Hand-over after the visit to the bakery-line builder

The customer builds level belt conveyors for food plants and wants a drum motor: the drive pulley with its drive inside, so that nothing hangs beside the belt to trap dirt. We expect to sell 1,500 a year. It is a premium product; hygiene and uptime sell it, and price comes second.

**It must fit**
- Sprockets for a modular belt: drum 115 mm across, 540 mm face. Their flat keys need eight round-ended pockets, 41 x 8 x 2 mm, in one row, centred 64.5, 116, 167.5 and 219 mm either side of mid-face.
- Two bracket plates, 25 mm thick, 553 mm apart inside, with open slots for standing shaft ends 30 mm across and 25 mm over flats.
- Outside the cable-side plate there is 50 mm to a guard, and 90 mm of room around the shaft's axis, the loose cable apart.
- Supply 400 V, three-phase, 50 Hz. Cable fittings are M20 x 1.5, and they want one spare entry.

**It must do**
- Full-load speed at the drum's surface 0.8 to 1.2 m/s, with at least 280 N of steady pull there.
- Start with the belt loaded. Coasting to a stop is fine.
- Carry 4,800 N of total belt tension, centred, for 20,000 hours.
- Weigh no more than 27 kg ready to run.

**It must survive**
- Daily foam and jets at 80 bar, IP69K. No paint or plating on the drum.
- Their fitters must be able to change a damaged supply cable without opening the drum, and worn water seals without losing lubricant.

**Our means**
Foundries, moulders, sheet-metal shops, platers and catalogue suppliers are on call. In house we have assembly, winding, presses, machining, gear cutting, grinding and heat treatment, as any drive maker has.

## Design

**What the belt asks of a 115 mm drum**

One metre a second on a 115 mm drum is 166 rpm. A two-pole motor on 50 Hz has a field at 3,000 rpm, so with slip I need about 16 to 1. A motor of the 370 W class gives 1.27 Nm; times 16, with 95% assumed for each of two gear stages, that is 18.3 Nm at the shell, or 318 N at its surface. Starting is harder: I estimate 2.9 times rated torque, so 1.27 x 2.9 x 16 = 59 Nm, and size the torque path from that.

I design for 5,400 N of belt tension, an eighth above the request. Each main bearing then carries 2,700 N. Its centre lies 47 mm from the middle of the bracket plate, so the standing parts see 2,700 x 0.047 = 127 Nm of bending from one bearing to the other.

**Getting 16 to 1 inside, and still having a backbone**

The drive must fit in a tube, so it is coaxial. One planetary stage with a 72-tooth ring would need a sun of 4.8 teeth. A slower motor with a single 4 to 1 stage needs four times the torque, so about 320 mm of stack where I have 80. The 240 mm extra, less some 50 mm for the stage saved, pushes the rear flange's hub from station 374 to about 564 on a 540 mm face. Two stages it is: 24-tooth sun in a fixed 72-tooth ring, 4 to 1, then 18-tooth sun, 4 to 1 again, all module 1.

The second stage could drive through its carrier or its ring. A turning carrier would cut the near shaft off from the standing motor. A through shaft would have to pass inside the 18-tooth sun, whose root circle is 15.5 mm; even 12 mm of shaft would see 127 Nm / 170 mm³ = 750 MPa. So I hold the carrier still and let the ring turn the shell. Three posts on the carrier pass between the planets and take M6 screws through the gear cover. The backbone is then stub shaft, fixed carrier, gear cover, fixed ring, front flange, stator casing, rear flange and cable shaft. Bending pulls the worst post screw with 2 x 127 / (3 x 0.027) = 3.1 kN, well inside an M6 class 8.8 preload of about 9 kN.

The shafts are 304 stainless because their ends are washed. At the main bearing, 127 Nm on 29.97 mm gives 48 MPa, or 49 with the cable shaft's 12 mm bore; at the start of the stub's keyway it is about 55 MPa, against a yield near 205. Both press seats have two lands, 30 and 28 mm, so that the key is well entered before the fit grips.

**Bearings and growth**

A 6206 with 19.5 kN gives (19.5 / 2.7)³ = 377 million turns, about 40,000 hours at 156 rpm. A 6006, at roughly 13.5 kN, would give some 13,000, and only about 19,000 at the requested 4,800 N, which misses the 20,000. The stub end's bearing is held between shaft shoulder and sleeve. The cable end's slides on its seat with 0.6 mm each way, because the drive runs hotter than the shell: 40 K over 468 mm of mixed metal is nearly 0.4 mm.

**Keeping water and oil apart**

Each end has two seals on one hardened, ground 420 sleeve: an oil seal inside and a PTFE lip outside. The lip snaps into the cover from outside over a barb, with an O-ring round it, so it can be changed while the oil seal stays in place.

Face screws would hold the covers, but would leave heads and crevices in the wash. I screw each cover onto an M60 x 1.5 hub instead. It stops on the shell's end, and its step leaves 0.8 mm for a 1 mm rim seal, a 20% squeeze once the cover is home. The notches for the tube key hide under the lip.

A cable fixed into the shaft would be shorter than a terminal box, but changing it means opening the drum. With a box, the six motor leads pass a rubber seal in the hollow shaft, each 1.32 mm lead in its own 1.25 mm hole. The oil stays behind that seal, and the fitter meets only a terminal strip and an earth screw. The box sits 13.5 mm off the axis toward its two M20 ports to give the wires room, and is keyed by the shaft's flats.

**Metals and processes at 1,500 a year**

The shell is turned from 304 tube and milled for the pockets; this asks only for short bored seats and cutter-radius ends. Covers, box and lid are turned from 304 bar and milled, as the volume doesn't repay stainless casting tools.

Housings, flanges and casing are aluminium. In steel these five would add about 900 cm³ x 5.15 g = 4.6 kg and break the mass limit. Both housings come from one A356 gravity die, which needs draft and machining stock; they are pressed lightly over a knurl and bonded into the shell. Flanges are turned from 6061 bar and the casing from tube. The casing is shrunk on by 0.09 mm, with four radial screws at each end.

Suns and planets are hobbed 16MnCr5, case-hardened, with stock for grinding. Ring gears are broached 42CrMo4, nitrided, with their teeth open at both ends. Carriers and gear cover are turned and milled, with pin holes reamed in one set-up. The first carrier's cheek is laser-cut. Stator and rotor sheets are stamped and interlocked; the slot insulation is die-cut aramid. The cage is die-cast through the rotor core in A380. Shafts and seal sleeves are turned and ground, the PTFE lips turned, the lead seal moulded, and the rim seals and lid gasket die-cut. Bearings, oil seals, O-rings, keys, pins, screws, gland, strip and cable are bought.

**Order of assembly**

The wound stator goes into the hot casing. Front flange, rotor and rear flange with cable shaft follow, the leads being drawn through as the flange closes. The gearbox is built on the stub shaft and screwed to the motor. The driven housing, with bearing and output ring, slides on; the shell goes over everything, then the other housing. Sleeves, oil seals, 0.9 litre of oil, plugs, covers and lips close the ends. The oil lubricates the gears and carries the motor's heat to the shell. Lead seal, box, wiring and lid come last, and no crimped terminal has to pass a seal.

**Check against the brief**

- Drum 115 x 540, pockets, shaft ends 30 and 25: met.
- 553 between plates: met only at nominal size. The shaft shoulders are also 553 apart, and the box sits 25 mm out from its shoulder, so the flats must run further in at both ends to give play for tolerances and heat.
- Room at the cable side: met. The lid screws reach 41 mm beyond the plate, and the gland 79 mm from the axis.
- Speed: the A380 cage conducts less well than pure aluminium, so I estimate 2,500 rpm at full torque. That is 156 rpm and 0.94 m/s: met on paper, to be tested.
- Pull of 280 N: 318 N calculated, less the drag of four shaft seals, for which 2.2 Nm is left; to be tested. Loaded start: to be tested.
- Belt tension of 4,800 N: met by calculation in the shafts, under a third of yield at 5,400 N, and in the post screws; the shrunk casing joints are to be tested.
- 20,000 hours: main bearings calculate at 40,000; gears, needle bearings and seals to be tested. The winding's temperature has yet to be worked out, as a modular plastic belt hinders the shell's cooling.
- Mass: met, 23.6 kg plus at most 0.8 kg of oil.
- IP69K: to be tested.
- No paint or plating on the drum: met.
- Supply, M20 entries and a spare: met.
- Cable change without opening the drum: met. Changing lips and rim seals without draining: met, but the drum must leave its brackets, and at the cable end the box comes off first.
- Price: not costed.

Some weak spots stay open. At 2,500 rpm the rotor gives 332 W, not 370, and turns about 67 W into heat; a 99.7% aluminium cage would cure that, and I must find a founder who will pour it. The lid has four screws 62 mm apart and no hard stop, so its gasket depends on even tightening; it needs a 0.8 mm stop at each screw. The outer pockets leave 2 mm of shell over the housing seats, and the stress there is still to be calculated. The gland and its reducer are nickel-plated brass, outside the bracket but still in the wash; stainless ones should replace them.

design.py (build123d, millimetres) builds the pieces and their assembly, and ends with product, the parts list, where each made piece names the folder of its shop programs. Its other words: bodies: what moves as one, the first standing still; joins: how the copies of a body hold; joints: a tree, each at 0 in the pose drawn; couples: gears, screws, belts and cables; order: each copy with the way it comes from, and how far; show: about six seconds of the product at work; stands: false if it is held, hung or bolted down; mounted: what a wall, door or bench holds; planet: wheels on a carrier; part_of: the larger machine; in_place: wound, tied or threaded where it sits; carries: the load of its use; yearly: how many are made in a year; spec: the ratings, loads, sizes and flows of such a product; harnesses: wires and cables with their ends, holds and runs, cut to length; fills: oil, gas, sand, potting or vacuum in a vessel, not drawn. Part 1 of 2:

FILE: design.py
"""Stainless conveyor drum motor, 370 W, with a two-stage planetary gearbox and a terminal box."""
import math

from build123d import *


# Round pieces are built along z. A station is a distance along the axis from the far cover's face.

# Drum
DRUM_D, FACE, COVER_PROUD = 115, 540, 3.5
TUBE_BORE, SEAT_D = 105, 107
POCKET_L, POCKET_W, POCKET_DEEP = 41, 8, 2  # for the sprocket maker's own flat keys
POCKET_FIRST, POCKET_PITCH, POCKET_ANGLE = 64.5, 51.5, 34
GASKET_T, GASKET_GAP = 1, 0.8  # every flat seal, free and squeezed
LIP_D, TRACK_D, TRACK_OUT = 45, 35, 4  # both seals of an end run on a hardened sleeve
LIP_SEAT, BARB_AT, LIP_BARB, LIP_GRIP, LIP_RING = 4, 2.9, 0.4, 0.5, (42, 1.5)  # the lip snaps into the tightened cover, on an O-ring
NOTCH_BORE, NOTCH_D, NOTCH_W = 36, 44, 6  # under the lip: four notches for a tube key, 50 Nm
HUB_THREAD, FINE_PITCH = 60, 1.5
HUB_FACE, HUB_RELIEF, HOUSING_OUT, HOUSING_IN = 7.5, 14.5, 17, 36
COVER_WEB, COVER_FLOOR, COVER_BOSS, STOP_D = 5.5, 7, 15, 109  # the cover stops on the shell's end, inside the rim seal
SEAL_D, SEAL_W = 47, 7  # DIN 3760
OIL_PLUG_R, OIL_PLUG_D, OIL_WAY_W, OIL_WAY_DEEP = 45, 10, 12, 5
MAIN_BEARING, ROTOR_BEARING, SUN_BEARING = (30, 62, 16), (17, 40, 12), (15, 32, 9)  # 6206, 6203, 6002

# Standing shafts: their ends go into brackets with a slot of 25
SHAFT_D, FLATS, FLATS_L, SHAFT_OUT = 30, 25, 25, 31.5
SHAFT_BODY, SHAFT_BORE, NIPPLE_D, PILOT_D = 36, 12, 16, 28
NIPPLE_DEEP, LEAD_SEAT_D, LEAD_SEAT = 31.5, 14.5, 41
BOX_SEAT = 2.5  # the cable shaft's flats run on into the box and key it
O_RING, O_SEAT_D, O_SEAT = (17, 2), 21.5, 1.6  # between cable shaft and box
END_FLOAT = 0.6  # at the cable end's bearing: the hot drive grows more than the shell
BIG_KEY, SMALL_KEY = (8, 7, 20, 4, 3.3), (4, 4, 12, 2.5, 1.8)  # DIN 6885: wide, high, long, in shaft, in hub

# Fits on the diameter
SLIP, PRESS, SHRINK, K5, F6, G6, N6 = 0.08, 0.04, 0.09, 0.01, 0.03, 0.02, 0.015
TIGHT, KNURLED = 0.03, 0.02  # a bore round a hard ring or pin; a seat before it is knurled

# Gears: (1 + 72 / 24) x (72 / 18) = 16 to 1
MODULE, PRESSURE_ANGLE, BACKLASH = 1, 20, 0.08
RING_TEETH, SUN_1, SUN_2, PLANETS = 72, 24, 18, 3
PLANET_1, PLANET_2 = (RING_TEETH - SUN_1) // 2, (RING_TEETH - SUN_2) // 2
ORBIT_1, ORBIT_2 = MODULE * (SUN_1 + PLANET_1) / 2, MODULE * (SUN_2 + PLANET_2) / 2
RING_TIP = MODULE * (RING_TEETH - 1.6)  # short teeth clear the planets' root fillets
CELL, PLANET_W, WASHER_T = 13, 11.8, 0.5  # room between two cheeks, and what fills it
PIN_D, PIN_L, PIN_OUT, NEEDLE_D, NEEDLE_L = 8, 28, 4, 12, 10
PIN_HOLE, NEEDLE_SEAT = PIN_D - TIGHT, NEEDLE_D - N6
HUB_BORE, HUB_L, CLIP_GROOVE, CLIP_SLOT, CLIP_END = 12, 14, 11.5, 1.1, 2.3  # keyed ends with a circlip
DRIVE_D, REGISTER_D, REGISTER_L = 100, 78, 3
BOLT_R, BOLTS, BOLT_SINK = 44, 6, 9
FIXED_CARRIER_D, FIXED_CARRIER_L, POST_R, PLANET_ROOM = 68, 25, 27, 31
GEAR_COVER_L, GEAR_COVER_PAD, GEAR_COVER_WEB, POST_SINK = 16, 2, 3, 6.5
BORE_CLIP_GROOVE, BORE_CLIP_SLOT = 33.7, 1.3
CARRIER_D, CARRIER_L, CARRIER_ROOM, CHEEK_BORE, POST_BORE = 64, 21, 29, 30, 40

# Motor: two poles, three phases
STATOR_D, STATOR_BORE, STACK, AIR_GAP = 90, 46, 80, 0.3
SLOTS, TOOTH_W, SLOT_MOUTH, SLOT_TOP, SLOT_FLOOR, SLOT_R = 24, 3, 2, 24, 35, 1
LINER_T, LINER_OUT, HEAD_L, HEAD_D, HEAD_BORE = 0.25, 3, 22, 76, 48
WEDGE_LEG, PAPER_DS, PAPER_L = 3, (57, 67), 14  # wedges close the slots, and papers part the phases in the heads
BARS, BAR_CENTRES, ROTOR_TOOTH, END_RING_L = 18, (14.6, 20.1), 3.4, 9
SKEW = 360 / SLOTS  # the bars twist by one stator slot
LOCK_PIN_D, LOCK_PIN_L, LOCK_PIN_IN = 3, 6, 1.5  # hold the stator when the casing is hot: one in a stamped notch, one behind the stack
CORE_BORE, SPIGOT_L, FRONT_SPIGOT_D, WAVE_H, WAVE_PRESS = 20, 20, 89, 1.9, 0.2
FRONT_COLLAR, FRONT_WEB, REAR_COLLAR, REAR_HUB_D, REAR_L = 21, 5, 24, 56, 64
REAR_SEAT, LEAD_HOLE_D, LEAD_SINK, LEAD_HOLE_R = 44, 8.5, 11, 34.5
REAR_EARTH_R, REAR_EARTH_ANGLE = 37, 15  # on the flange's outer face, where a driver reaches it
WINDOW_L, WINDOW_W, WINDOW_DEEP = 36, 10, 15  # the leads' way into the shaft
CASING_SCREWS, SCREW_FLUSH = 4, 0.4
OIL_HOLE_D = 8  # lets the oil into gearbox and motor
BUNDLE_D = 4.5  # the six leads in their sleeve
TIE_R = (REAR_HUB_D + BUNDLE_D) / 2
CORE_CIRCLE, CORE_HOLE = 2.5, 1.25  # each of the six leads, 1.32 across, has its own hole in the seal

# Stations
FIXED_CARRIER_AT = HOUSING_IN + 5
STAGE_2_AT = FIXED_CARRIER_AT + FIXED_CARRIER_L
GEAR_COVER_AT = STAGE_2_AT + CELL
SUN_BEARING_AT = GEAR_COVER_AT + GEAR_COVER_WEB
CARRIER_AT = SUN_BEARING_AT + SUN_BEARING[2]
FIXED_RING_AT = GEAR_COVER_AT + GEAR_COVER_L - REGISTER_L
STAGE_1_AT = CARRIER_AT + CARRIER_L
SUN_AT = STAGE_1_AT + (CELL - HUB_L) / 2
FRONT_AT = STAGE_1_AT + CELL + PIN_OUT + 2
CASING_AT = FRONT_AT + FRONT_COLLAR
STACK_AT = CASING_AT + SPIGOT_L + 4 + HEAD_L
REAR_AT = STACK_AT + STACK + HEAD_L + 10
FRONT_BEARING_AT, REAR_BEARING_AT = FRONT_AT + FRONT_WEB, REAR_AT + 2
CABLE_SHAFT_AT = REAR_AT + REAR_L - REAR_SEAT
TIE_AT = REAR_AT + REAR_L - 8
WINDOW_AT = REAR_AT + REAR_L + 13 + WINDOW_L / 2
BOX_AT = FACE + SHAFT_OUT
SHAFT_END = BOX_AT + BOX_SEAT
LEAD_SEAT_AT = SHAFT_END - LEAD_SEAT

# Terminal box: x points between its two ports, and the shaft enters off centre
BOX_D, BOX_L, BOX_OFFSET, BOX_ANGLE = 96, 33.5, 13.5, -25
BOX_BORE, BOX_FLOOR = 78, 8.5
PORT_D, PORT_Z, PORT_FLAT, PORT_ANGLES = 20, 19.5, 45.5, (20, -20)  # M20 x 1.5, EN 60423
LID_T, LID_RISE, LID_BASE_D, LID_TOP_D, LID_SCREW_R, LID_HOLE = 3, 3.5, 71, 59, 44, 4.3
STRIP_X, STRIP_POLES, STRIP_PITCH, STRIP_W, STRIP_H = 12, 5, 8, 16.5, 6.4
STRIP_BASE = 3  # its raised base lifts the ferrules over the collar nipple
STRIP_ANGLE = PORT_ANGLES[0]  # square to the spare port, so that the cable's cores come in past its end
STRIP_SCREWS = [tuple(Vector(STRIP_X, side * 1.5 * STRIP_PITCH).rotate(Axis.Z, STRIP_ANGLE))[:2] for side in (-1, 1)]
EARTH_PLACES, LUG_T, LOCK_WASHER_T = [(-9, -27), (3, -30)], 0.75, 0.9  # for the ring terminals of motor and supply
REDUCER_AF, REDUCER_H, GLAND_H, CABLE_D = 24, 3, 17.2, 5.5
GLAND_GRIP, JACKET_IN = 11, 10  # the middle of the gland's seal, and the jacket's end inside the box
LID_AT = BOX_L + GASKET_GAP


class R(float):
    """A corner that is rounded; a plain number is a chamfer."""


def section(points):
    """Half section of a round piece, from corners (diameter, z) or (diameter, z, chamfer)."""
    with BuildSketch() as half:
        Polygon(*[(p[0] / 2, p[1]) for p in points], align=None)
        for d, z, size in [p for p in points if len(p) == 3]:
            (fillet if isinstance(size, R) else chamfer)(half.vertices().sort_by_distance((d / 2, z))[0], size)
    return Plane.XZ * half.face()


def polar(r, angle):
    return r * math.cos(math.radians(angle)), r * math.sin(math.radians(angle))


def spaced(count, first=0):
    return [first + 360 * i / count for i in range(count)]


def facing(angle, r, z):
    """The plane on a piece's side, at radius r, that looks outward."""
    return Plane((*polar(r, angle), z), x_dir=(0, 0, 1), z_dir=(*polar(1, angle), 0))


def flanks(teeth, inner, outer, thicker):
    """For each tooth, its rising and its falling involute between two radii."""
    pitch, pressure = MODULE * teeth / 2, math.radians(PRESSURE_ANGLE)
    base = pitch * math.cos(pressure)
    start = max(base, inner)

    def half(r):
        roll = math.acos(base / r)
        return math.degrees((math.pi * MODULE / 2 + thicker) / 2 / pitch + math.tan(pressure) - pressure - math.tan(roll) + roll)

    radii = [start + (outer - start) * (i / 4) ** 1.5 for i in range(5)]
    side = [(inner, half(start))] * (inner < base) + [(r, half(r)) for r in radii]
    return [([polar(r, a - h) for r, h in side], [polar(r, a + h) for r, h in side[::-1]]) for a in spaced(teeth)]


def toothed(teeth):
    with BuildSketch() as outline:
        with BuildLine():
            for (up, down), (following, _) in zip(teeth, teeth[1:] + teeth[:1]):
                Spline(up)
                RadiusArc(up[-1], down[0], -math.hypot(*down[0]))
                Spline(down)
                RadiusArc(down[-1], following[0], -math.hypot(*down[-1]))
        make_face()
    return outline.face()


def gear(teeth):
    return toothed(flanks(teeth, MODULE * (teeth / 2 - 1.25), tip(teeth) / 2, -BACKLASH))


def tip(teeth):
    return MODULE * (teeth + 2)


def hub_keyway(bore, key):
    with BuildSketch() as way:
        Rectangle(bore / 2 + key[4], key[0], align=(Align.MIN, Align.CENTER))
    return way.face()


def shaft_keyway(d, key, z):
    with BuildPart() as way:
        with BuildSketch(facing(0, d / 2 - key[3], z)):
            SlotOverall(key[2], key[0])
        extrude(amount=key[1])
    return way.part


def blind(d, depth, drill, drilled):
    """A tapped hole under z = 0: the thread, the drilled hole below it, and the drill's point."""
    return revolve(section([(0, 0), (d, 0), (d, -depth), (drill, -depth), (drill, -drilled), (0, -drilled - 0.18 * drill)]), Axis.Z, mode=Mode.PRIVATE)


# Tapped holes: thread, its depth, drill, drilled depth
M5_BOLT, M5_RADIAL, M6_POST = (5, 13, 4.2, 15.5), (5, 14.5, 4.2, 17), (6, 12.5, 5, 15.5)
M4_LID, M4_REAR, M4_EARTH, M25_STRIP = (4, 9, 3.3, 11), (4, 10.5, 3.3, 13), (4, 5.6, 3.3, 6.8), (2.5, 4.6, 2.05, 5.7)
BOLT_PLACES = [polar(BOLT_R, a) for a in spaced(BOLTS)]
CASING_ANGLES = spaced(CASING_SCREWS, 45)
LID_PLACES = [polar(LID_SCREW_R, a) for a in spaced(4, 45)]
OIL_ANGLES = spaced(2, 90)
OIL_PLACES = [polar(OIL_PLUG_R, a) for a in OIL_ANGLES]
ANGLES_1, ANGLES_2 = spaced(PLANETS), spaced(PLANETS, 60)
PINS_1, PINS_2 = [polar(ORBIT_1, a) for a in ANGLES_1], [polar(ORBIT_2, a) for a in ANGLES_2]
POST_PLACES = [polar(POST_R, a) for a in spaced(PLANETS)]
POCKETS = sorted(FACE / 2 + side * (POCKET_FIRST + i * POCKET_PITCH) for side in (-1, 1) for i in range(4))
RING_GAPS = flanks(RING_TEETH, RING_TIP / 2, MODULE * (RING_TEETH / 2 + 1.25), 1.5 * BACKLASH)


# ---- Drum: z is the station

SHELL = [(TUBE_BORE, HOUSING_IN), (SEAT_D, HOUSING_IN), (SEAT_D, COVER_PROUD, 0.3), (DRUM_D, COVER_PROUD, 0.5),
         (DRUM_D, FACE - COVER_PROUD, 0.5), (SEAT_D, FACE - COVER_PROUD, 0.3), (SEAT_D, FACE - HOUSING_IN), (TUBE_BORE, FACE - HOUSING_IN)]


def make_shell():
    with BuildPart() as shell:
        revolve(section(SHELL), Axis.Z)
        with BuildSketch(*[facing(0, DRUM_D / 2, z) for z in POCKETS]):
            SlotOverall(POCKET_L, POCKET_W)
        extrude(amount=-POCKET_DEEP, mode=Mode.SUBTRACT)
    return shell.part


COVER_RIM, COVER_SPIGOT, COVER_BOSS_D = COVER_PROUD - GASKET_GAP, SEAT_D - 0.2, HUB_THREAD + 7
COVER_RELIEF, BARB_D = COVER_FLOOR + 2.5, LIP_D + 2 * LIP_BARB
COVER = [(LIP_D, 0, 0.3), (DRUM_D, 0, R(1.5)), (DRUM_D, COVER_RIM), (STOP_D, COVER_RIM), (STOP_D, COVER_PROUD), (COVER_SPIGOT, COVER_PROUD),
         (COVER_SPIGOT, COVER_WEB, 0.5), (COVER_BOSS_D, COVER_WEB, R(1)), (COVER_BOSS_D, COVER_BOSS, 0.5), (HUB_THREAD, COVER_BOSS),
         (HUB_THREAD, COVER_RELIEF), (HUB_THREAD + 0.6, COVER_RELIEF), (HUB_THREAD + 0.6, COVER_FLOOR), (NOTCH_BORE, COVER_FLOOR),
         (NOTCH_BORE, LIP_SEAT), (BARB_D + 0.2, LIP_SEAT), (BARB_D + 0.2, BARB_AT), (LIP_D, BARB_AT)]


def make_cover():
    with BuildPart() as cover:
        revolve(section(COVER), Axis.Z)
        with BuildSketch():
            SlotOverall(NOTCH_D, NOTCH_W)
            SlotOverall(NOTCH_D, NOTCH_W, rotation=90)
        extrude(amount=COVER_FLOOR, mode=Mode.SUBTRACT)
    return cover.part


RIM_SEAL_D = DRUM_D - 1


def make_rim_seal():
    with BuildPart() as seal:
        with BuildSketch():
            Circle(RIM_SEAL_D / 2)
            Circle(STOP_D / 2, mode=Mode.SUBTRACT)
        extrude(amount=GASKET_T)
    return seal.part


LIP_BORE, RING_FLOOR, RING_AT = TRACK_D - LIP_GRIP, LIP_D - 1.5 * LIP_RING[1], BARB_AT - 2.2
LIP = [(LIP_BORE, -3), (TRACK_D + 1, -3), (41, -0.4), (LIP_D - 0.1, -0.4, 0.3), (LIP_D - 0.1, RING_AT), (RING_FLOOR, RING_AT), (RING_FLOOR, BARB_AT),
       (BARB_D, BARB_AT), (BARB_D, LIP_SEAT, 0.6), (39, LIP_SEAT), (39, 0), (LIP_BORE, -2.3)]


def make_shaft_lip():
    with BuildPart() as lip:
        revolve(section(LIP), Axis.Z)
    return lip.part


MAIN_AT, MAIN_SEAT, HUB_NECK = HOUSING_IN - MAIN_BEARING[2], MAIN_BEARING[1] - TIGHT, HUB_THREAD - 2.3
HOUSING = [(MAIN_SEAT, MAIN_AT), (55, MAIN_AT), (55, MAIN_AT - 1), (SEAL_D, MAIN_AT - 1), (SEAL_D, HUB_FACE, 0.5),
           (HUB_THREAD, HUB_FACE, 1), (HUB_THREAD, HUB_RELIEF), (HUB_NECK, HUB_RELIEF), (HUB_NECK, HOUSING_OUT),
           (SEAT_D + KNURLED, HOUSING_OUT, 0.5), (SEAT_D + KNURLED, HOUSING_IN, 0.5)]  # a band of the rim is knurled
END_HOUSING = HOUSING + [(MAIN_SEAT, HOUSING_IN, 0.5)]
DRIVEN_HOUSING = HOUSING + [(REGISTER_D - SLIP, HOUSING_IN), (REGISTER_D - SLIP, HOUSING_IN + REGISTER_L, 0.5), (MAIN_SEAT, HOUSING_IN + REGISTER_L, 0.5)]


def make_end_housing():
    with BuildPart() as housing:
        revolve(section(END_HOUSING), Axis.Z)
        with Locations(*OIL_PLACES):
            Hole(OIL_PLUG_D / 2)
    return housing.part


def make_driven_housing():
    with BuildPart() as housing:
        revolve(section(DRIVEN_HOUSING), Axis.Z)
        with Locations(*OIL_PLACES):
            Hole(OIL_PLUG_D / 2)
        with Locations(*[(*p, HOUSING_IN) for p in BOLT_PLACES]):
            add(blind(*M5_BOLT), mode=Mode.SUBTRACT)
    return housing.part


# ---- Standing shafts: z is the distance in from the nearer cover's face

SHAFT_SEAT, CABLE_OUT = SHAFT_D - F6, SHAFT_OUT + BOX_SEAT  # the main bearings' standing rings slide on


def shaft_end(bore, out, step):
    return [(bore, -out), (SHAFT_SEAT, -out, 1), (SHAFT_SEAT, step), (SHAFT_BODY, step, 0.5)]


def pressed_end(shoulder, tip):
    """Two lands: the shaft slides half way home, and its key is well entered, before they grip."""
    step = (shoulder + tip) / 2
    return [(SHAFT_BODY, shoulder, 0.5), (SHAFT_D + PRESS, shoulder), (SHAFT_D + PRESS, step, 0.3), (PILOT_D + PRESS, step), (PILOT_D + PRESS, tip, 1)]


def shaft_flats():
    with BuildPart() as flats:
        with Locations(*[(side * (FLATS + SHAFT_D) / 2, 0, -SHAFT_OUT) for side in (-1, 1)]):
            Box(SHAFT_D, SHAFT_D, 2 * FLATS_L)
    return flats.part


STUB_TIP, CABLE_TIP, CABLE_STEP = STAGE_2_AT - 1, FACE - CABLE_SHAFT_AT, HOUSING_IN + END_FLOAT
STUB_KEY, CABLE_KEY = [end - 2 - BIG_KEY[2] / 2 for end in (STUB_TIP, CABLE_TIP)]
STUB_SHAFT = shaft_end(0, SHAFT_OUT, HOUSING_IN) + pressed_end(FIXED_CARRIER_AT, STUB_TIP) + [(0, STUB_TIP)]
CABLE_SHAFT = shaft_end(O_SEAT_D, CABLE_OUT, CABLE_STEP) + pressed_end(CABLE_TIP - REAR_SEAT, CABLE_TIP) + [
    (SHAFT_BORE, CABLE_TIP), (SHAFT_BORE, LEAD_SEAT - CABLE_OUT), (LEAD_SEAT_D, LEAD_SEAT - CABLE_OUT), (LEAD_SEAT_D, NIPPLE_DEEP - CABLE_OUT),
    (NIPPLE_D, NIPPLE_DEEP - CABLE_OUT), (NIPPLE_D, O_SEAT - CABLE_OUT), (O_SEAT_D, O_SEAT - CABLE_OUT)]
TRACK_BORE = SHAFT_SEAT - TIGHT
SEAL_SLEEVE = [(TRACK_BORE, -TRACK_OUT), (TRACK_D - 0.6, -TRACK_OUT), (TRACK_D, 0.8 - TRACK_OUT), (TRACK_D, MAIN_AT, 0.3), (TRACK_BORE, MAIN_AT, 0.5)]


def make_stub_shaft():
    with BuildPart() as shaft:
        revolve(section(STUB_SHAFT), Axis.Z)
        add(shaft_flats(), mode=Mode.SUBTRACT)
        add(shaft_keyway(SHAFT_D, BIG_KEY, STUB_KEY), mode=Mode.SUBTRACT)
    return shaft.part


def make_cable_shaft():
    with BuildPart() as shaft:
        revolve(section(CABLE_SHAFT), Axis.Z)
        add(shaft_flats(), mode=Mode.SUBTRACT)
        add(shaft_keyway(SHAFT_D, BIG_KEY, CABLE_KEY), mode=Mode.SUBTRACT)
        with BuildSketch(facing(-90, SHAFT_BODY / 2, FACE - WINDOW_AT)):
            SlotOverall(WINDOW_L, WINDOW_W)
        extrude(amount=-WINDOW_DEEP, mode=Mode.SUBTRACT)
    return shaft.part


def make_seal_sleeve():
    with BuildPart() as sleeve:
        revolve(section(SEAL_SLEEVE), Axis.Z)
    return sleeve.part


# ---- Gearbox

OUTPUT_RING_L, FIXED_RING_L = GEAR_COVER_AT - HOUSING_IN, FRONT_AT + REGISTER_L - FIXED_RING_AT
FIXED_TEETH_AT = STAGE_1_AT - FIXED_RING_AT
OUTPUT_RING = [(REGISTER_D, 0, 0.5), (DRIVE_D, 0, 0.5), (DRIVE_D, OUTPUT_RING_L, 0.3), (RING_TIP, OUTPUT_RING_L),
               (RING_TIP, OUTPUT_RING_L - CELL), (REGISTER_D, OUTPUT_RING_L - CELL, R(0.8))]
FIXED_RING = [(REGISTER_D, 0, 0.5), (DRIVE_D, 0, 0.5), (DRIVE_D, FIXED_RING_L, 0.5), (REGISTER_D, FIXED_RING_L, 0.5), (REGISTER_D, FIXED_TEETH_AT + CELL, R(0.8)),
              (RING_TIP, FIXED_TEETH_AT + CELL), (RING_TIP, FIXED_TEETH_AT), (REGISTER_D, FIXED_TEETH_AT, R(0.8))]


def make_output_ring():
    with BuildPart() as ring:
        revolve(section(OUTPUT_RING), Axis.Z)
        with Locations(*[(*p, OUTPUT_RING_L) for p in BOLT_PLACES]):
            CounterBoreHole(5.5 / 2, 9.5 / 2, BOLT_SINK)
        with BuildSketch(), PolarLocations(OIL_PLUG_R, BOLTS, OIL_ANGLES[0]):  # the oil plugs open into these, however the ring is put on
            Rectangle(2 * OIL_WAY_W, OIL_WAY_W)
        extrude(amount=OIL_WAY_DEEP, mode=Mode.SUBTRACT)
        extrude(toothed(RING_GAPS), OUTPUT_RING_L, mode=Mode.SUBTRACT)
    return ring.part


def make_fixed_ring():
    with BuildPart() as ring:
        revolve(section(FIXED_RING), Axis.Z)
        extrude(toothed(RING_GAPS), FIXED_RING_L, mode=Mode.SUBTRACT)
        with Locations(*BOLT_PLACES):
            Hole(5.5 / 2)
        with Locations(*[facing(a, DRIVE_D / 2, FIXED_TEETH_AT / 2) for a in OIL_ANGLES]):
            Hole(OIL_HOLE_D / 2, 15)
    return ring.part


def make_planet(teeth):
    with BuildPart() as planet:
        extrude(gear(teeth), PLANET_W)
        Hole(NEEDLE_SEAT / 2)
    return planet.part


def make_first_planet():
    return make_planet(PLANET_1)


def make_second_planet():
    return make_planet(PLANET_2)


def make_first_sun():
    with BuildPart() as sun:
        extrude(gear(SUN_1), HUB_L)
        Hole(HUB_BORE / 2)
        extrude(hub_keyway(HUB_BORE, SMALL_KEY), HUB_L, mode=Mode.SUBTRACT)
    return sun.part


HUB_SEAT = HUB_BORE - 0.02


def keyed_end(shoulder, face, way):
    """Seat for a keyed hub from a shoulder to the hub's outer face, then circlip groove and tip."""
    return [(HUB_SEAT, shoulder), (HUB_SEAT, face), (CLIP_GROOVE, face), (CLIP_GROOVE, face + way * CLIP_SLOT),
            (HUB_SEAT, face + way * CLIP_SLOT), (HUB_SEAT, face + way * CLIP_END, 0.3), (0, face + way * CLIP_END)]


SUN_2_W, SUN_2_SHOULDER = CELL + GEAR_COVER_WEB, SUN_BEARING[2] - 0.2
SUN_2_KEY = SUN_BEARING[2] + HUB_L / 2
SUN_2_SHANK = [(SUN_BEARING[0] + K5, 0), (SUN_BEARING[0] + K5, SUN_2_SHOULDER, 0.3)] + keyed_end(SUN_2_SHOULDER, SUN_BEARING[2] + HUB_L, 1)


def make_second_sun():
    with BuildPart() as sun:
        revolve(section([(0, 0)] + SUN_2_SHANK), Axis.Z)
        extrude(gear(SUN_2), -SUN_2_W)
        add(shaft_keyway(HUB_BORE, SMALL_KEY, SUN_2_KEY), mode=Mode.SUBTRACT)
    return sun.part


CARRIER_TOP = CARRIER_L + CELL
CARRIER_NOSE = CARRIER_TOP + PIN_OUT - PIN_L  # the pins are pressed flush with the back
CARRIER = [(HUB_BORE, 0), (19.5, 0), (19.5, CARRIER_NOSE, R(1)), (CARRIER_D, CARRIER_NOSE, 0.5), (CARRIER_D, CARRIER_TOP), (POST_BORE, CARRIER_TOP),
           (POST_BORE, CARRIER_L), (29, CARRIER_L), (29, HUB_L), (HUB_BORE, HUB_L)]


def make_carrier():
    with BuildPart() as carrier:
        revolve(section(CARRIER), Axis.Z)
        extrude(hub_keyway(HUB_BORE, SMALL_KEY), HUB_L, mode=Mode.SUBTRACT)
        with Locations(*[(*p, CARRIER_TOP) for p in PINS_1]):
            CounterBoreHole(PIN_HOLE / 2, CARRIER_ROOM / 2, CELL)  # the cheek is pressed home on the three posts that are left
    return carrier.part


def make_carrier_cheek():
    with BuildPart() as cheek:
        with BuildSketch():
            Circle(CARRIER_D / 2)
            Circle(CHEEK_BORE / 2, mode=Mode.SUBTRACT)
            with Locations(*PINS_1):
                Circle(PIN_HOLE / 2, mode=Mode.SUBTRACT)
        extrude(amount=PIN_OUT)
    return cheek.part


POST_TOP, CARRIER_STEP = FIXED_CARRIER_L + CELL, (STUB_TIP - FIXED_CARRIER_AT) / 2 + 0.5
FIXED_CARRIER = [(SHAFT_D, 0, 0.5), (FIXED_CARRIER_D, 0, 1), (FIXED_CARRIER_D, POST_TOP), (POST_BORE, POST_TOP), (POST_BORE, FIXED_CARRIER_L),
                 (PILOT_D, FIXED_CARRIER_L), (PILOT_D, CARRIER_STEP), (SHAFT_D, CARRIER_STEP)]


def make_fixed_carrier():
    with BuildPart() as carrier:
        revolve(section(FIXED_CARRIER), Axis.Z)
        extrude(hub_keyway(SHAFT_D, BIG_KEY), FIXED_CARRIER_L, mode=Mode.SUBTRACT)
        with Locations(*[(*p, POST_TOP) for p in PINS_2]):
            CounterBoreHole(PIN_HOLE / 2, PLANET_ROOM / 2, CELL)  # the planets' rooms leave three posts
        with Locations(*[(*p, POST_TOP) for p in POST_PLACES]):
            add(blind(*M6_POST), mode=Mode.SUBTRACT)
    return carrier.part


BORE_CLIP_AT, GEAR_COVER_RIM = GEAR_COVER_WEB + SUN_BEARING[2], GEAR_COVER_L - REGISTER_L
GEAR_COVER = [(28, 0), (FIXED_CARRIER_D, 0), (FIXED_CARRIER_D, GEAR_COVER_PAD), (DRIVE_D, GEAR_COVER_PAD, 0.3), (DRIVE_D, GEAR_COVER_RIM, 0.5),
              (REGISTER_D - SLIP, GEAR_COVER_RIM), (REGISTER_D - SLIP, GEAR_COVER_L, 0.5), (SUN_BEARING[1], GEAR_COVER_L, 0.3),
              (SUN_BEARING[1], BORE_CLIP_AT + BORE_CLIP_SLOT), (BORE_CLIP_GROOVE, BORE_CLIP_AT + BORE_CLIP_SLOT), (BORE_CLIP_GROOVE, BORE_CLIP_AT),
              (SUN_BEARING[1], BORE_CLIP_AT), (SUN_BEARING[1], GEAR_COVER_WEB), (28, GEAR_COVER_WEB)]
GEAR_BOLT_SINK = 8


def make_gear_cover():
    with BuildPart() as cover:
        revolve(section(GEAR_COVER), Axis.Z)
        with Locations(*PINS_2):
            Hole(PIN_D / 2)
        with Locations(*[(*p, GEAR_COVER_L) for p in POST_PLACES]):
            CounterBoreHole(6.6 / 2, 11 / 2, POST_SINK)
        with Locations(*[Location((*p, GEAR_COVER_PAD), (180, 0, 0)) for p in BOLT_PLACES]):
            CounterBoreHole(5.5 / 2, 9.5 / 2, GEAR_BOLT_SINK)
    return cover.part


# ---- Motor

FRONT_L, FRONT_SEAT = FRONT_COLLAR + SPIGOT_L, FRONT_WEB + ROTOR_BEARING[2]
FRONT_FLANGE = [(34, 0), (REGISTER_D - SLIP, 0, 0.5), (REGISTER_D - SLIP, REGISTER_L), (DRIVE_D, REGISTER_L, 0.5), (DRIVE_D, FRONT_COLLAR, 0.3),
                (FRONT_SPIGOT_D + SHRINK, FRONT_COLLAR), (FRONT_SPIGOT_D + SHRINK, FRONT_L, 0.5), (66, FRONT_L), (66, FRONT_SEAT, R(2)),
                (ROTOR_BEARING[1], FRONT_SEAT, 0.5), (ROTOR_BEARING[1], FRONT_WEB), (34, FRONT_WEB)]
FRONT_SCREW_Z = FRONT_COLLAR + SPIGOT_L / 2


def make_front_flange():
    with BuildPart() as flange:
        revolve(section(FRONT_FLANGE), Axis.Z)
        with Locations(*[Location((*p, REGISTER_L), (180, 0, 0)) for p in BOLT_PLACES]):
            add(blind(*M5_BOLT), mode=Mode.SUBTRACT)
        with Locations(*[facing(a, (FRONT_SPIGOT_D + SHRINK) / 2, FRONT_SCREW_Z) for a in CASING_ANGLES]):
            add(blind(*M5_RADIAL), mode=Mode.SUBTRACT)
    return flange.part


WAVE_AT = REAR_BEARING_AT + ROTOR_BEARING[2]
REAR_FLOOR, REAR_STEP, FLOATING_SEAT = WAVE_AT + WAVE_H - REAR_AT, REAR_L - REAR_SEAT / 2 - 0.5, ROTOR_BEARING[1] + G6
REAR_FLANGE = [(FLOATING_SEAT, 0, 0.5), (STATOR_D + SHRINK, 0, 0.5), (STATOR_D + SHRINK, SPIGOT_L), (DRIVE_D, SPIGOT_L, 0.3), (DRIVE_D, REAR_COLLAR, 0.5),
               (REAR_HUB_D, REAR_COLLAR, R(1)), (REAR_HUB_D, REAR_L, 1), (SHAFT_D, REAR_L, 0.5), (SHAFT_D, REAR_STEP), (PILOT_D, REAR_STEP),
               (PILOT_D, REAR_FLOOR), (FLOATING_SEAT, REAR_FLOOR)]


def make_rear_flange():
    with BuildPart() as flange:
        revolve(section(REAR_FLANGE), Axis.Z)
        extrude(hub_keyway(SHAFT_D, BIG_KEY), REAR_L, mode=Mode.SUBTRACT)
        with Locations(Location((0, LEAD_HOLE_R, 0), (180, 0, 0))):
            CounterSinkHole(LEAD_HOLE_D / 2, LEAD_SINK / 2, counter_sink_angle=90)
        with Locations((0, LEAD_HOLE_R, REAR_COLLAR)):
            CounterSinkHole(LEAD_HOLE_D / 2, LEAD_SINK / 2, REAR_COLLAR, 90)
        with Locations((*polar(REAR_EARTH_R, REAR_EARTH_ANGLE), REAR_COLLAR)):
            add(blind(*M4_REAR), mode=Mode.SUBTRACT)
        with Locations(*[facing(a, (STATOR_D + SHRINK) / 2, SPIGOT_L / 2) for a in CASING_ANGLES]):
            add(blind(*M5_RADIAL), mode=Mode.SUBTRACT)
    return flange.part


CASING_L, CASING_STEP = REAR_AT + SPIGOT_L - CASING_AT, STACK_AT - CASING_AT
CASING = [(FRONT_SPIGOT_D, 0, 0.3), (DRIVE_D, 0, 0.3), (DRIVE_D, CASING_L, 0.3), (STATOR_D, CASING_L, 0.5), (STATOR_D, CASING_STEP), (FRONT_SPIGOT_D, CASING_STEP)]
CASING_HOLES = [(a, z) for z in (SPIGOT_L / 2, CASING_L - SPIGOT_L / 2) for a in CASING_ANGLES]
CASING_OIL = [(a, z) for z in (CASING_STEP - HEAD_L / 2, CASING_STEP + STACK + HEAD_L / 2) for a in OIL_ANGLES]
CASING_SINK = 11.2 + 2 * SCREW_FLUSH
LOCK_ANGLE = 180 / SLOTS
LOCK_PINS = [(LOCK_ANGLE, CASING_STEP + STACK - 10), (LOCK_ANGLE + 180, CASING_STEP + STACK + LOCK_PIN_D / 2 + 0.5)]


def make_stator_casing():
    with BuildPart() as casing:
        revolve(section(CASING), Axis.Z)
        with Locations(*[facing(a, DRIVE_D / 2, z) for a, z in CASING_HOLES]):
            CounterSinkHole(5.5 / 2, CASING_SINK / 2, 8, 90)
        with Locations(*[facing(a, DRIVE_D / 2, z) for a, z in CASING_OIL]):
            Hole(OIL_HOLE_D / 2, 8)
        with Locations(*[facing(a, DRIVE_D / 2, z) for a, z in LOCK_PINS]):
            Hole(LOCK_PIN_D / 2, 8)
    return casing.part


def slot_half(x, inset=0):
    """Half the width of a stator slot between parallel teeth."""
    angle = math.pi / SLOTS
    return x * math.tan(angle) - (TOOTH_W / 2 + inset) / math.cos(angle)


def slot(inset=0, top=SLOT_TOP):
    floor = SLOT_FLOOR - inset
    with BuildSketch() as room:
        Polygon((top, -slot_half(top, inset)), (floor, -slot_half(floor, inset)), (floor, slot_half(floor, inset)), (top, slot_half(top, inset)), align=None)
        fillet(room.vertices().group_by(Axis.X)[-1], SLOT_R - inset)
    return room.face()


def slot_top(inset=0):
    """The end of a lined slot toward the bore, as far as the wedge's legs reach."""
    top, end, side = SLOT_TOP + inset, SLOT_TOP + WEDGE_LEG, LINER_T + inset
    with BuildSketch() as room:
        Polygon((top, -slot_half(top, side)), (end, -slot_half(end, side)), (end, slot_half(end, side)), (top, slot_half(top, side)), align=None)
        fillet(room.vertices().group_by(Axis.X)[0], 2 * LINER_T - inset)
    return room.face()


def make_stator_core():
    with BuildPart() as core:
        with BuildSketch():
            Circle((STATOR_D + SHRINK) / 2)
            Circle(STATOR_BORE / 2, mode=Mode.SUBTRACT)
            with PolarLocations(0, SLOTS):
                add(slot(), mode=Mode.SUBTRACT)
            with PolarLocations(SLOT_TOP, SLOTS):
                Rectangle(2 * SLOT_MOUTH, SLOT_MOUTH, mode=Mode.SUBTRACT)
            with PolarLocations(STATOR_D / 2, 1, LOCK_ANGLE):
                Rectangle(2 * (LOCK_PIN_IN + 0.2), LOCK_PIN_D + 0.3, mode=Mode.SUBTRACT)
        extrude(amount=STACK)
    return core.part


def make_paper_channel(room):
    with BuildPart() as channel:
        with BuildSketch(Plane.XY.offset(-LINER_OUT)):
            add(room())
            add(room(LINER_T), mode=Mode.SUBTRACT)
        extrude(amount=STACK + 2 * LINER_OUT)
    return channel.part


def make_slot_liner():
    return make_paper_channel(slot)


def make_slot_wedge():
    return make_paper_channel(slot_top)


PAPER_PLACES = [Pos(0, 0, -HEAD_L), Pos(0, 0, STACK + HEAD_L - PAPER_L)]


def make_inner_phase_paper():
    return make_ring(PAPER_DS[0], PAPER_DS[0] + 2 * LINER_T, PAPER_L)


def make_outer_phase_paper():
    return make_ring(PAPER_DS[1], PAPER_DS[1] + 2 * LINER_T, PAPER_L)


def make_winding():
    head = [(HEAD_BORE, LINER_OUT, R(1)), (HEAD_D, LINER_OUT, R(2)), (HEAD_D, HEAD_L, R(3)), (HEAD_BORE, HEAD_L, R(3))]
    with BuildPart() as winding:
        with BuildSketch(Plane.XY.offset(-2 * LINER_OUT)), PolarLocations(0, SLOTS):
            add(slot(LINER_T, SLOT_TOP + WEDGE_LEG))
            add(slot_top(LINER_T))
        extrude(amount=STACK + 4 * LINER_OUT)
        revolve(section([(d, STACK + z, r) for d, z, r in head]), Axis.Z)
        revolve(section([(d, -z, r) for d, z, r in head]), Axis.Z)
        with Locations(*PAPER_PLACES):
            add([make_inner_phase_paper(), make_outer_phase_paper()], mode=Mode.SUBTRACT)
    return winding.part


ROTOR_D = STATOR_BORE - 2 * AIR_GAP


def rotor_bars():
    """Drop-shaped, between parallel teeth."""
    lean = 180 / BARS
    ends = [(r, r * math.sin(math.radians(lean)) - ROTOR_TOOTH / 2) for r in BAR_CENTRES]
    flank = [Vector(r, 0) + Vector(polar(radius, 90 + lean)) for r, radius in ends]
    with BuildSketch() as drop:
        Polygon(*[(p.X, -p.Y) for p in flank], *[(p.X, p.Y) for p in flank[::-1]], align=None)
        for r, radius in ends:
            with Locations((r, 0)):
                Circle(radius)
    bar = Solid.extrude_linear_with_rotation(drop.face(), (0, 0, 0), (0, 0, STACK), SKEW)
    return [Rot(0, 0, a) * bar for a in spaced(BARS)]


def make_rotor_core(d=ROTOR_D):
    with BuildPart() as core:
        with BuildSketch():
            Circle(d / 2)
            Circle(CORE_BORE / 2, mode=Mode.SUBTRACT)
        extrude(amount=STACK)
        add(rotor_bars(), mode=Mode.SUBTRACT)
    return core.part


END_RING = [(26.4, 0), (44.4, 0), (43.6, END_RING_L, R(1)), (27.6, END_RING_L, R(1))]  # drilled where the rotor's balance asks
END_RINGS = [[(d, STACK + z, *r) for d, z, *r in END_RING], [(d, -z, *r) for d, z, *r in END_RING]]


def make_rotor_cage():
    with BuildPart() as cage:
        add(rotor_bars())
        for ring in END_RINGS:
            revolve(section(ring), Axis.Z)
    return cage.part


# The rotor shaft's z = 0 is the sun's outer face
JOURNAL_D, CORE_SEAT_D = ROTOR_BEARING[0] + K5, CORE_BORE + KNURLED
CORE_FROM, CORE_TO = STACK_AT - SUN_AT, STACK_AT + STACK - SUN_AT
FRONT_SHOULDER, REAR_SHOULDER, ROTOR_END = FRONT_AT + FRONT_SEAT - SUN_AT, REAR_BEARING_AT - SUN_AT, WAVE_AT - SUN_AT
ROTOR_SHAFT = keyed_end(HUB_L, 0, -1)[::-1] + [
    (JOURNAL_D, HUB_L, 0.5), (JOURNAL_D, FRONT_SHOULDER), (CORE_SEAT_D, FRONT_SHOULDER, 0.3), (CORE_SEAT_D, CORE_TO), (23, CORE_TO),
    (23, REAR_SHOULDER, 0.5), (JOURNAL_D, REAR_SHOULDER), (JOURNAL_D, ROTOR_END, 0.5), (0, ROTOR_END)]  # the core's seat is knurled


def make_rotor_shaft():
    with BuildPart() as shaft:
        revolve(section(ROTOR_SHAFT), Axis.Z)
        add(shaft_keyway(HUB_BORE, SMALL_KEY, HUB_L / 2), mode=Mode.SUBTRACT)
    return shaft.part


# ---- Terminal box

def box_outline():
    with BuildSketch() as outline:
        Circle(BOX_D / 2)
        with Locations(*[Location((*polar(PORT_FLAT, a), 0), (0, 0, a)) for a in PORT_ANGLES]):
            Rectangle(BOX_D, BOX_D, align=(Align.MIN, Align.CENTER), mode=Mode.SUBTRACT)
    return outline.face()


BOX = [(0, 0), (BOX_D, 0, 0.4), (BOX_D, BOX_L), (BOX_BORE, BOX_L, 0.3), (BOX_BORE, BOX_FLOOR), (0, BOX_FLOOR)]
BOX_HOLE, BOX_RECESS = NIPPLE_D + 0.2, (FLATS + 0.1, SHAFT_D + 0.2, 6.5)


def make_terminal_box():
    with BuildPart() as box:
        revolve(section(BOX), Axis.Z)
        extrude(box_outline(), BOX_L, mode=Mode.INTERSECT)
        with Locations(*[facing(a, PORT_FLAT, PORT_Z) for a in PORT_ANGLES]):
            Hole(PORT_D / 2, 12)
        with Locations((-BOX_OFFSET, 0)):
            Hole(BOX_HOLE / 2)
        with BuildSketch(), Locations((-BOX_OFFSET, 0)):
            RectangleRounded(*BOX_RECESS, rotation=-BOX_ANGLE)
        extrude(amount=BOX_SEAT, mode=Mode.SUBTRACT)
        with Locations(*[(*p, BOX_L) for p in LID_PLACES]):
            add(blind(*M4_LID), mode=Mode.SUBTRACT)
        with Locations(*[(*p, BOX_FLOOR) for p in STRIP_SCREWS]):
            add(blind(*M25_STRIP), mode=Mode.SUBTRACT)
        with Locations(*[(*p, BOX_FLOOR) for p in EARTH_PLACES]):
            add(blind(*M4_EARTH), mode=Mode.SUBTRACT)
    return box.part


LID = [(0, LID_RISE), (LID_TOP_D - 2, LID_RISE), (LID_BASE_D - 2, 0), (BOX_D, 0), (BOX_D, LID_T, 0.3), (LID_BASE_D, LID_T),
       (LID_TOP_D, LID_T + LID_RISE), (0, LID_T + LID_RISE)]


def make_lid():
    with BuildPart() as lid:
        revolve(section(LID), Axis.Z)
        extrude(box_outline(), LID_T + LID_RISE, mode=Mode.INTERSECT)
        with Locations(*LID_PLACES):
            Hole(LID_HOLE / 2)
    return lid.part


GASKET_BORE = BOX_BORE - 2


def make_lid_gasket():
    with BuildPart() as gasket:
        with BuildSketch():
            add(box_outline())
            Circle(GASKET_BORE / 2, mode=Mode.SUBTRACT)
            with Locations(*LID_PLACES):
                Circle(LID_HOLE / 2, mode=Mode.SUBTRACT)
        extrude(amount=GASKET_T)
    return gasket.part


COLLAR_D, COLLAR_T, COLLAR_SHANK, PRESSURE_L, NIPPLE_HEX = 24, 4, 24, 8, 10  # for a hollow key that passes over the leads
COLLAR_NIPPLE = [(NIPPLE_HEX, COLLAR_T), (COLLAR_D, COLLAR_T, 0.5), (COLLAR_D, 0), (NIPPLE_D - 2, 0), (NIPPLE_D - 2, -3), (NIPPLE_D, -3),
                 (NIPPLE_D, -COLLAR_SHANK, 1), (NIPPLE_HEX, -COLLAR_SHANK)]
PRESSURE_NIPPLE = [(NIPPLE_HEX, 0), (NIPPLE_D, 0, 0.75), (NIPPLE_D, PRESSURE_L - 1), (NIPPLE_D - 2, PRESSURE_L - 1),
                   (NIPPLE_D - 2, PRESSURE_L), (NIPPLE_HEX, PRESSURE_L)]  # its thread runs out into a relief


def make_nipple(profile):
    with BuildPart() as nipple:
        revolve(section(profile), Axis.Z)
        with BuildSketch():
            RegularPolygon(NIPPLE_HEX / 2, 6, major_radius=False)
        extrude(amount=COLLAR_SHANK, both=True, mode=Mode.SUBTRACT)
    return nipple.part


def make_collar_nipple():
    return make_nipple(COLLAR_NIPPLE)


def make_pressure_nipple():
    return make_nipple(PRESSURE_NIPPLE)


LEAD_SEAL_L, LEAD_SEAL_FITTED, SLEEVE_BORE, SLEEVE_L = 10, 8.8, 8, 40
SEAL_WASHER = (7.4, 14, 1.6)  # one backs the seal, and the nipple turns on the other
PRESSURE_AT = LEAD_SEAT_AT + LEAD_SEAL_FITTED + 2 * SEAL_WASHER[2]
LEAD_SEAL_AT = (LEAD_SEAT_AT + PRESSURE_AT) / 2


def make_lead_seal():
    with BuildPart() as seal:
        with BuildSketch():
            Circle(LEAD_SEAT_D / 2)
            with PolarLocations(CORE_CIRCLE, 6):
                Circle(CORE_HOLE / 2, mode=Mode.SUBTRACT)
        extrude(amount=LEAD_SEAL_L)
    return seal.part


# ---- Bought parts

def make_turned(points):
    with BuildPart() as part:
        revolve(section(points), Axis.Z)
    return part.part


def make_ring(bore, outside, width):
    return make_turned([(bore, 0), (outside, 0), (outside, width), (bore, width)])


def make_inner_ring(bore, outside, width):
    return make_ring(bore, bore + 0.32 * (outside - bore), width)


def make_outer_ring(bore, outside, width):
    inside = bore + 0.32 * (outside - bore) + 0.6
    return make_turned([(inside, 0), (outside, 0, 0.3), (outside, width, 0.3), (inside, width)])


def shank(d, length):
    return [(d, -length, 0.12 * d), (0, -length)]


def make_socket_screw(points, across_flats, depth):
    with BuildPart() as screw:
        revolve(section(points), Axis.Z)
        with BuildSketch(Plane.XY.offset(max(p[1] for p in points))):
            RegularPolygon(across_flats / 2, 6, major_radius=False)
        extrude(amount=-depth, mode=Mode.SUBTRACT)
    return screw.part


def make_cap_screw(d, length):
    head = 1.5 * d + 1
    return make_socket_screw([(0, d), (head, d, 0.1 * d), (head, 0), (d, 0)] + shank(d, length), d - 1, 0.55 * d)

def make_casing_screw():
    return make_socket_screw([(0, 0), (11.2, 0), (5, -3.1)] + shank(5, 16), 3, 2.2)


def make_oil_plug():
    return make_socket_screw([(0, 3), (14, 3, 0.5), (14, 0), (8.4, 0), (8.4, -1.5), (OIL_PLUG_D, -1.5), (OIL_PLUG_D, -8, 0.7), (0, -8)], 5, 5)


def make_cross_screw(points, span, width):
    with BuildPart() as screw:
        revolve(section(points), Axis.Z)
        with BuildSketch(Plane.XY.offset(max(p[1] for p in points))):
            Rectangle(span, width, rotation=-25)
            Rectangle(width, span, rotation=-25)
        extrude(amount=-1.2 * width, mode=Mode.SUBTRACT)
    return screw.part


def make_pan_screw(d, length, high):
    return make_cross_screw([(0, high), (2 * d, high, R(0.35 * d)), (2 * d, 0), (d, 0)] + shank(d, length), d, 0.2 * d)


def make_blanking_plug():
    return make_cross_screw([(0, 3.6), (21, 3.6), (21, 3.3), (26, 3.1, R(1)), (26, 0), (PORT_D, 0), (PORT_D, -6), (15, -6), (15, 0), (0, 0)], 8, 1.2)


def hexagon(across_flats, z, high):
    """A hexagon with its corners turned off."""
    with BuildPart() as nut:
        with BuildSketch(Plane.XY.offset(z)):
            RegularPolygon(across_flats / 2, 6, major_radius=False)
        extrude(amount=high)
        revolve(section([(0, z), (1.2 * across_flats, z), (1.2 * across_flats, z + high - 0.5), (0.98 * across_flats, z + high), (0, z + high)]), Axis.Z, mode=Mode.INTERSECT)
    return nut.part


def make_hex_part(points, across_flats, z, high, bore=0):
    with BuildPart() as part:
        add(hexagon(across_flats, z, high))
        if bore:
            Hole(bore / 2)
        revolve(section(points), Axis.Z)
    return part.part


def make_lid_screw():
    return make_hex_part([(0, 0), (4, 0)] + shank(4, 12), 7, 0, 2.8)


def make_reducer():
    return make_hex_part([(16, 0), (PORT_D, 0), (PORT_D, -6, 0.7), (16, -6)], REDUCER_AF, 0, REDUCER_H, 16)


def make_gland_body():
    return make_hex_part([(9, -6), (16, -6, 0.7), (16, 0), (15, 0), (15, 12), (11.5, 12), (11.5, 6), (9, 6)], 18, 0, 3, 14)


def make_gland_seal():
    return make_ring(CABLE_D, 11.5, 10)


def make_gland_nut():
    return make_hex_part([(15, 5.5), (17.6, 5.5, 0.4), (17.6, GLAND_H, R(2.5)), (9, GLAND_H), (9, 16), (15, 16)], 18, 8.5, 3, 16)


def make_oil_seal():
    return make_turned([(37.6, 0), (SEAL_D, 0, 0.6), (SEAL_D, SEAL_W, 0.6), (44, SEAL_W), (44, 2), (39, 2), (39.8, 6.6), (38.2, 6.6),
                        (TRACK_D, 5), (37.4, 2), (TRACK_D, 0.7), (TRACK_D, 0.3)])


def make_key(wide, high, long, *_):
    with BuildPart() as key:
        with BuildSketch():
            SlotOverall(long, wide)
        extrude(amount=high)
        chamfer(key.edges().filter_by(Plane.XY), 0.2)
    return key.part


def make_o_ring(bore, cord):
    with BuildPart() as ring:
        Torus((bore + cord) / 2, cord / 2)
    return ring.part


def make_lock_pin():
    with BuildPart() as pin:
        add(make_turned([(LOCK_PIN_D - 1.2, 0), (LOCK_PIN_D, 0, 0.3), (LOCK_PIN_D, -LOCK_PIN_L, 0.3), (LOCK_PIN_D - 1.2, -LOCK_PIN_L)]))
        with Locations((0, -LOCK_PIN_D / 2)):
            Box(0.36, LOCK_PIN_D, 2 * LOCK_PIN_L, mode=Mode.SUBTRACT)
    return pin.part


def make_planet_pin():
    return make_turned([(0, 0), (PIN_D, 0, 0.6), (PIN_D, PIN_L, R(0.6)), (0, PIN_L)])


def make_needle_cup():
    return make_turned([(8.6, 0), (NEEDLE_D, 0, R(0.4)), (NEEDLE_D, NEEDLE_L, R(0.4)), (8.6, NEEDLE_L), (8.6, NEEDLE_L - 0.5), (11, NEEDLE_L - 0.5), (11, 0.5), (8.6, 0.5)])


def make_needles():
    with BuildPart() as needles:
        revolve(section([(8.9, 0.6), (10.25, 0.6), (10.25, NEEDLE_L - 0.6), (8.9, NEEDLE_L - 0.6)]), Axis.Z)
        with Locations((0, 0, NEEDLE_L / 2)), PolarLocations(4.75, 15):
            Cylinder(0.74, 7.8)
    return needles.part


def make_circlip(groove, back, lug, gap, thick):
    """back and lug are measured out from the groove's floor: negative in a bore."""
    with BuildPart() as clip:
        with BuildSketch():
            Circle(groove / 2 + max(lug, 0))
            Circle(groove / 2 + min(lug, 0), mode=Mode.SUBTRACT)
            Rectangle(gap + 7, groove, align=(Align.CENTER, Align.MAX), mode=Mode.INTERSECT)
            add(Circle(groove / 2 + max(back, 0), mode=Mode.PRIVATE) - Circle(groove / 2 + min(back, 0), mode=Mode.PRIVATE))
            Rectangle(gap, groove, align=(Align.CENTER, Align.MAX), mode=Mode.SUBTRACT)
            with Locations(*[(side * (gap / 2 + 1.7), -math.sqrt((groove + 1.1 * lug) ** 2 / 4 - (gap / 2 + 1.7) ** 2)) for side in (-1, 1)]):
                Circle(0.85, mode=Mode.SUBTRACT)
        extrude(amount=thick)
    return clip.part


def make_wave_washer():
    wave = (WAVE_H + 2 * WAVE_PRESS - 0.5) / 2
    rims = [Edge.make_spline([(*polar(d / 2, a), wave + wave * math.cos(math.radians(3 * a))) for a in spaced(36)], periodic=True) for d in (33.2, 39.6)]
    with BuildPart() as washer:
        extrude(Face.make_surface_from_curves(*rims), 0.5, dir=(0, 0, 1))
    return washer.part


def make_lock_washer():
    with BuildPart() as washer:
        add(make_ring(4.1, 7.6, LOCK_WASHER_T))
        with Locations(Location((3.8, 0, LOCK_WASHER_T / 2), (30, 0, 0))):
            Box(3.8, 0.3, 4, mode=Mode.SUBTRACT)
    return washer.part


def make_cable_tie():
    with BuildPart() as tie:
        with BuildSketch() as loop:
            Circle(REAR_HUB_D / 2)
            with Locations((0, TIE_R)):
                Circle(BUNDLE_D / 2)
            make_hull()
            bundle = loop.face()
            offset(amount=1.2)
            add(bundle, mode=Mode.SUBTRACT)
        extrude(amount=1.8, both=True)
        with Locations((REAR_HUB_D / 2, 0)):
            Box(4.6, 6.4, 6.2, align=(Align.MIN, Align.CENTER, Align.CENTER))
    return tie.part


def make_thermal_switch():
    with BuildPart() as switch:
        Box(7, 15, 4, align=(Align.CENTER, Align.CENTER, Align.MIN))
        fillet(switch.edges().filter_by(Axis.Z), 2)
    return switch.part


TUBE_Z, CLAMP_X, UP = 3.4, 4.2, (Align.CENTER, Align.CENTER, Align.MIN)


def make_strip_housing():
    with BuildPart() as housing:
        with Locations((0, 0, -STRIP_BASE)):
            Box(6, (STRIP_POLES - 1) * STRIP_PITCH, STRIP_BASE + STRIP_H, align=UP)
        with GridLocations(1, STRIP_PITCH, 1, STRIP_POLES):
            with Locations((0, 0, -STRIP_BASE)):
                Box(STRIP_W, STRIP_PITCH - 1, STRIP_BASE + STRIP_H, align=UP)
            with Locations((-CLAMP_X, 0), (CLAMP_X, 0)):
                Cylinder(3.05, 13, align=UP)
            with Locations((-CLAMP_X, 0, TUBE_Z), (CLAMP_X, 0, TUBE_Z)):
                Cylinder(2.05, 13, align=UP, mode=Mode.SUBTRACT)
            with Locations((0, 0, TUBE_Z)):
                Cylinder(2.23, STRIP_W, rotation=(0, 90, 0), mode=Mode.SUBTRACT)
        with GridLocations(1, STRIP_PITCH, 1, STRIP_POLES - 1):
            Hole(2.7 / 2)
    return housing.part
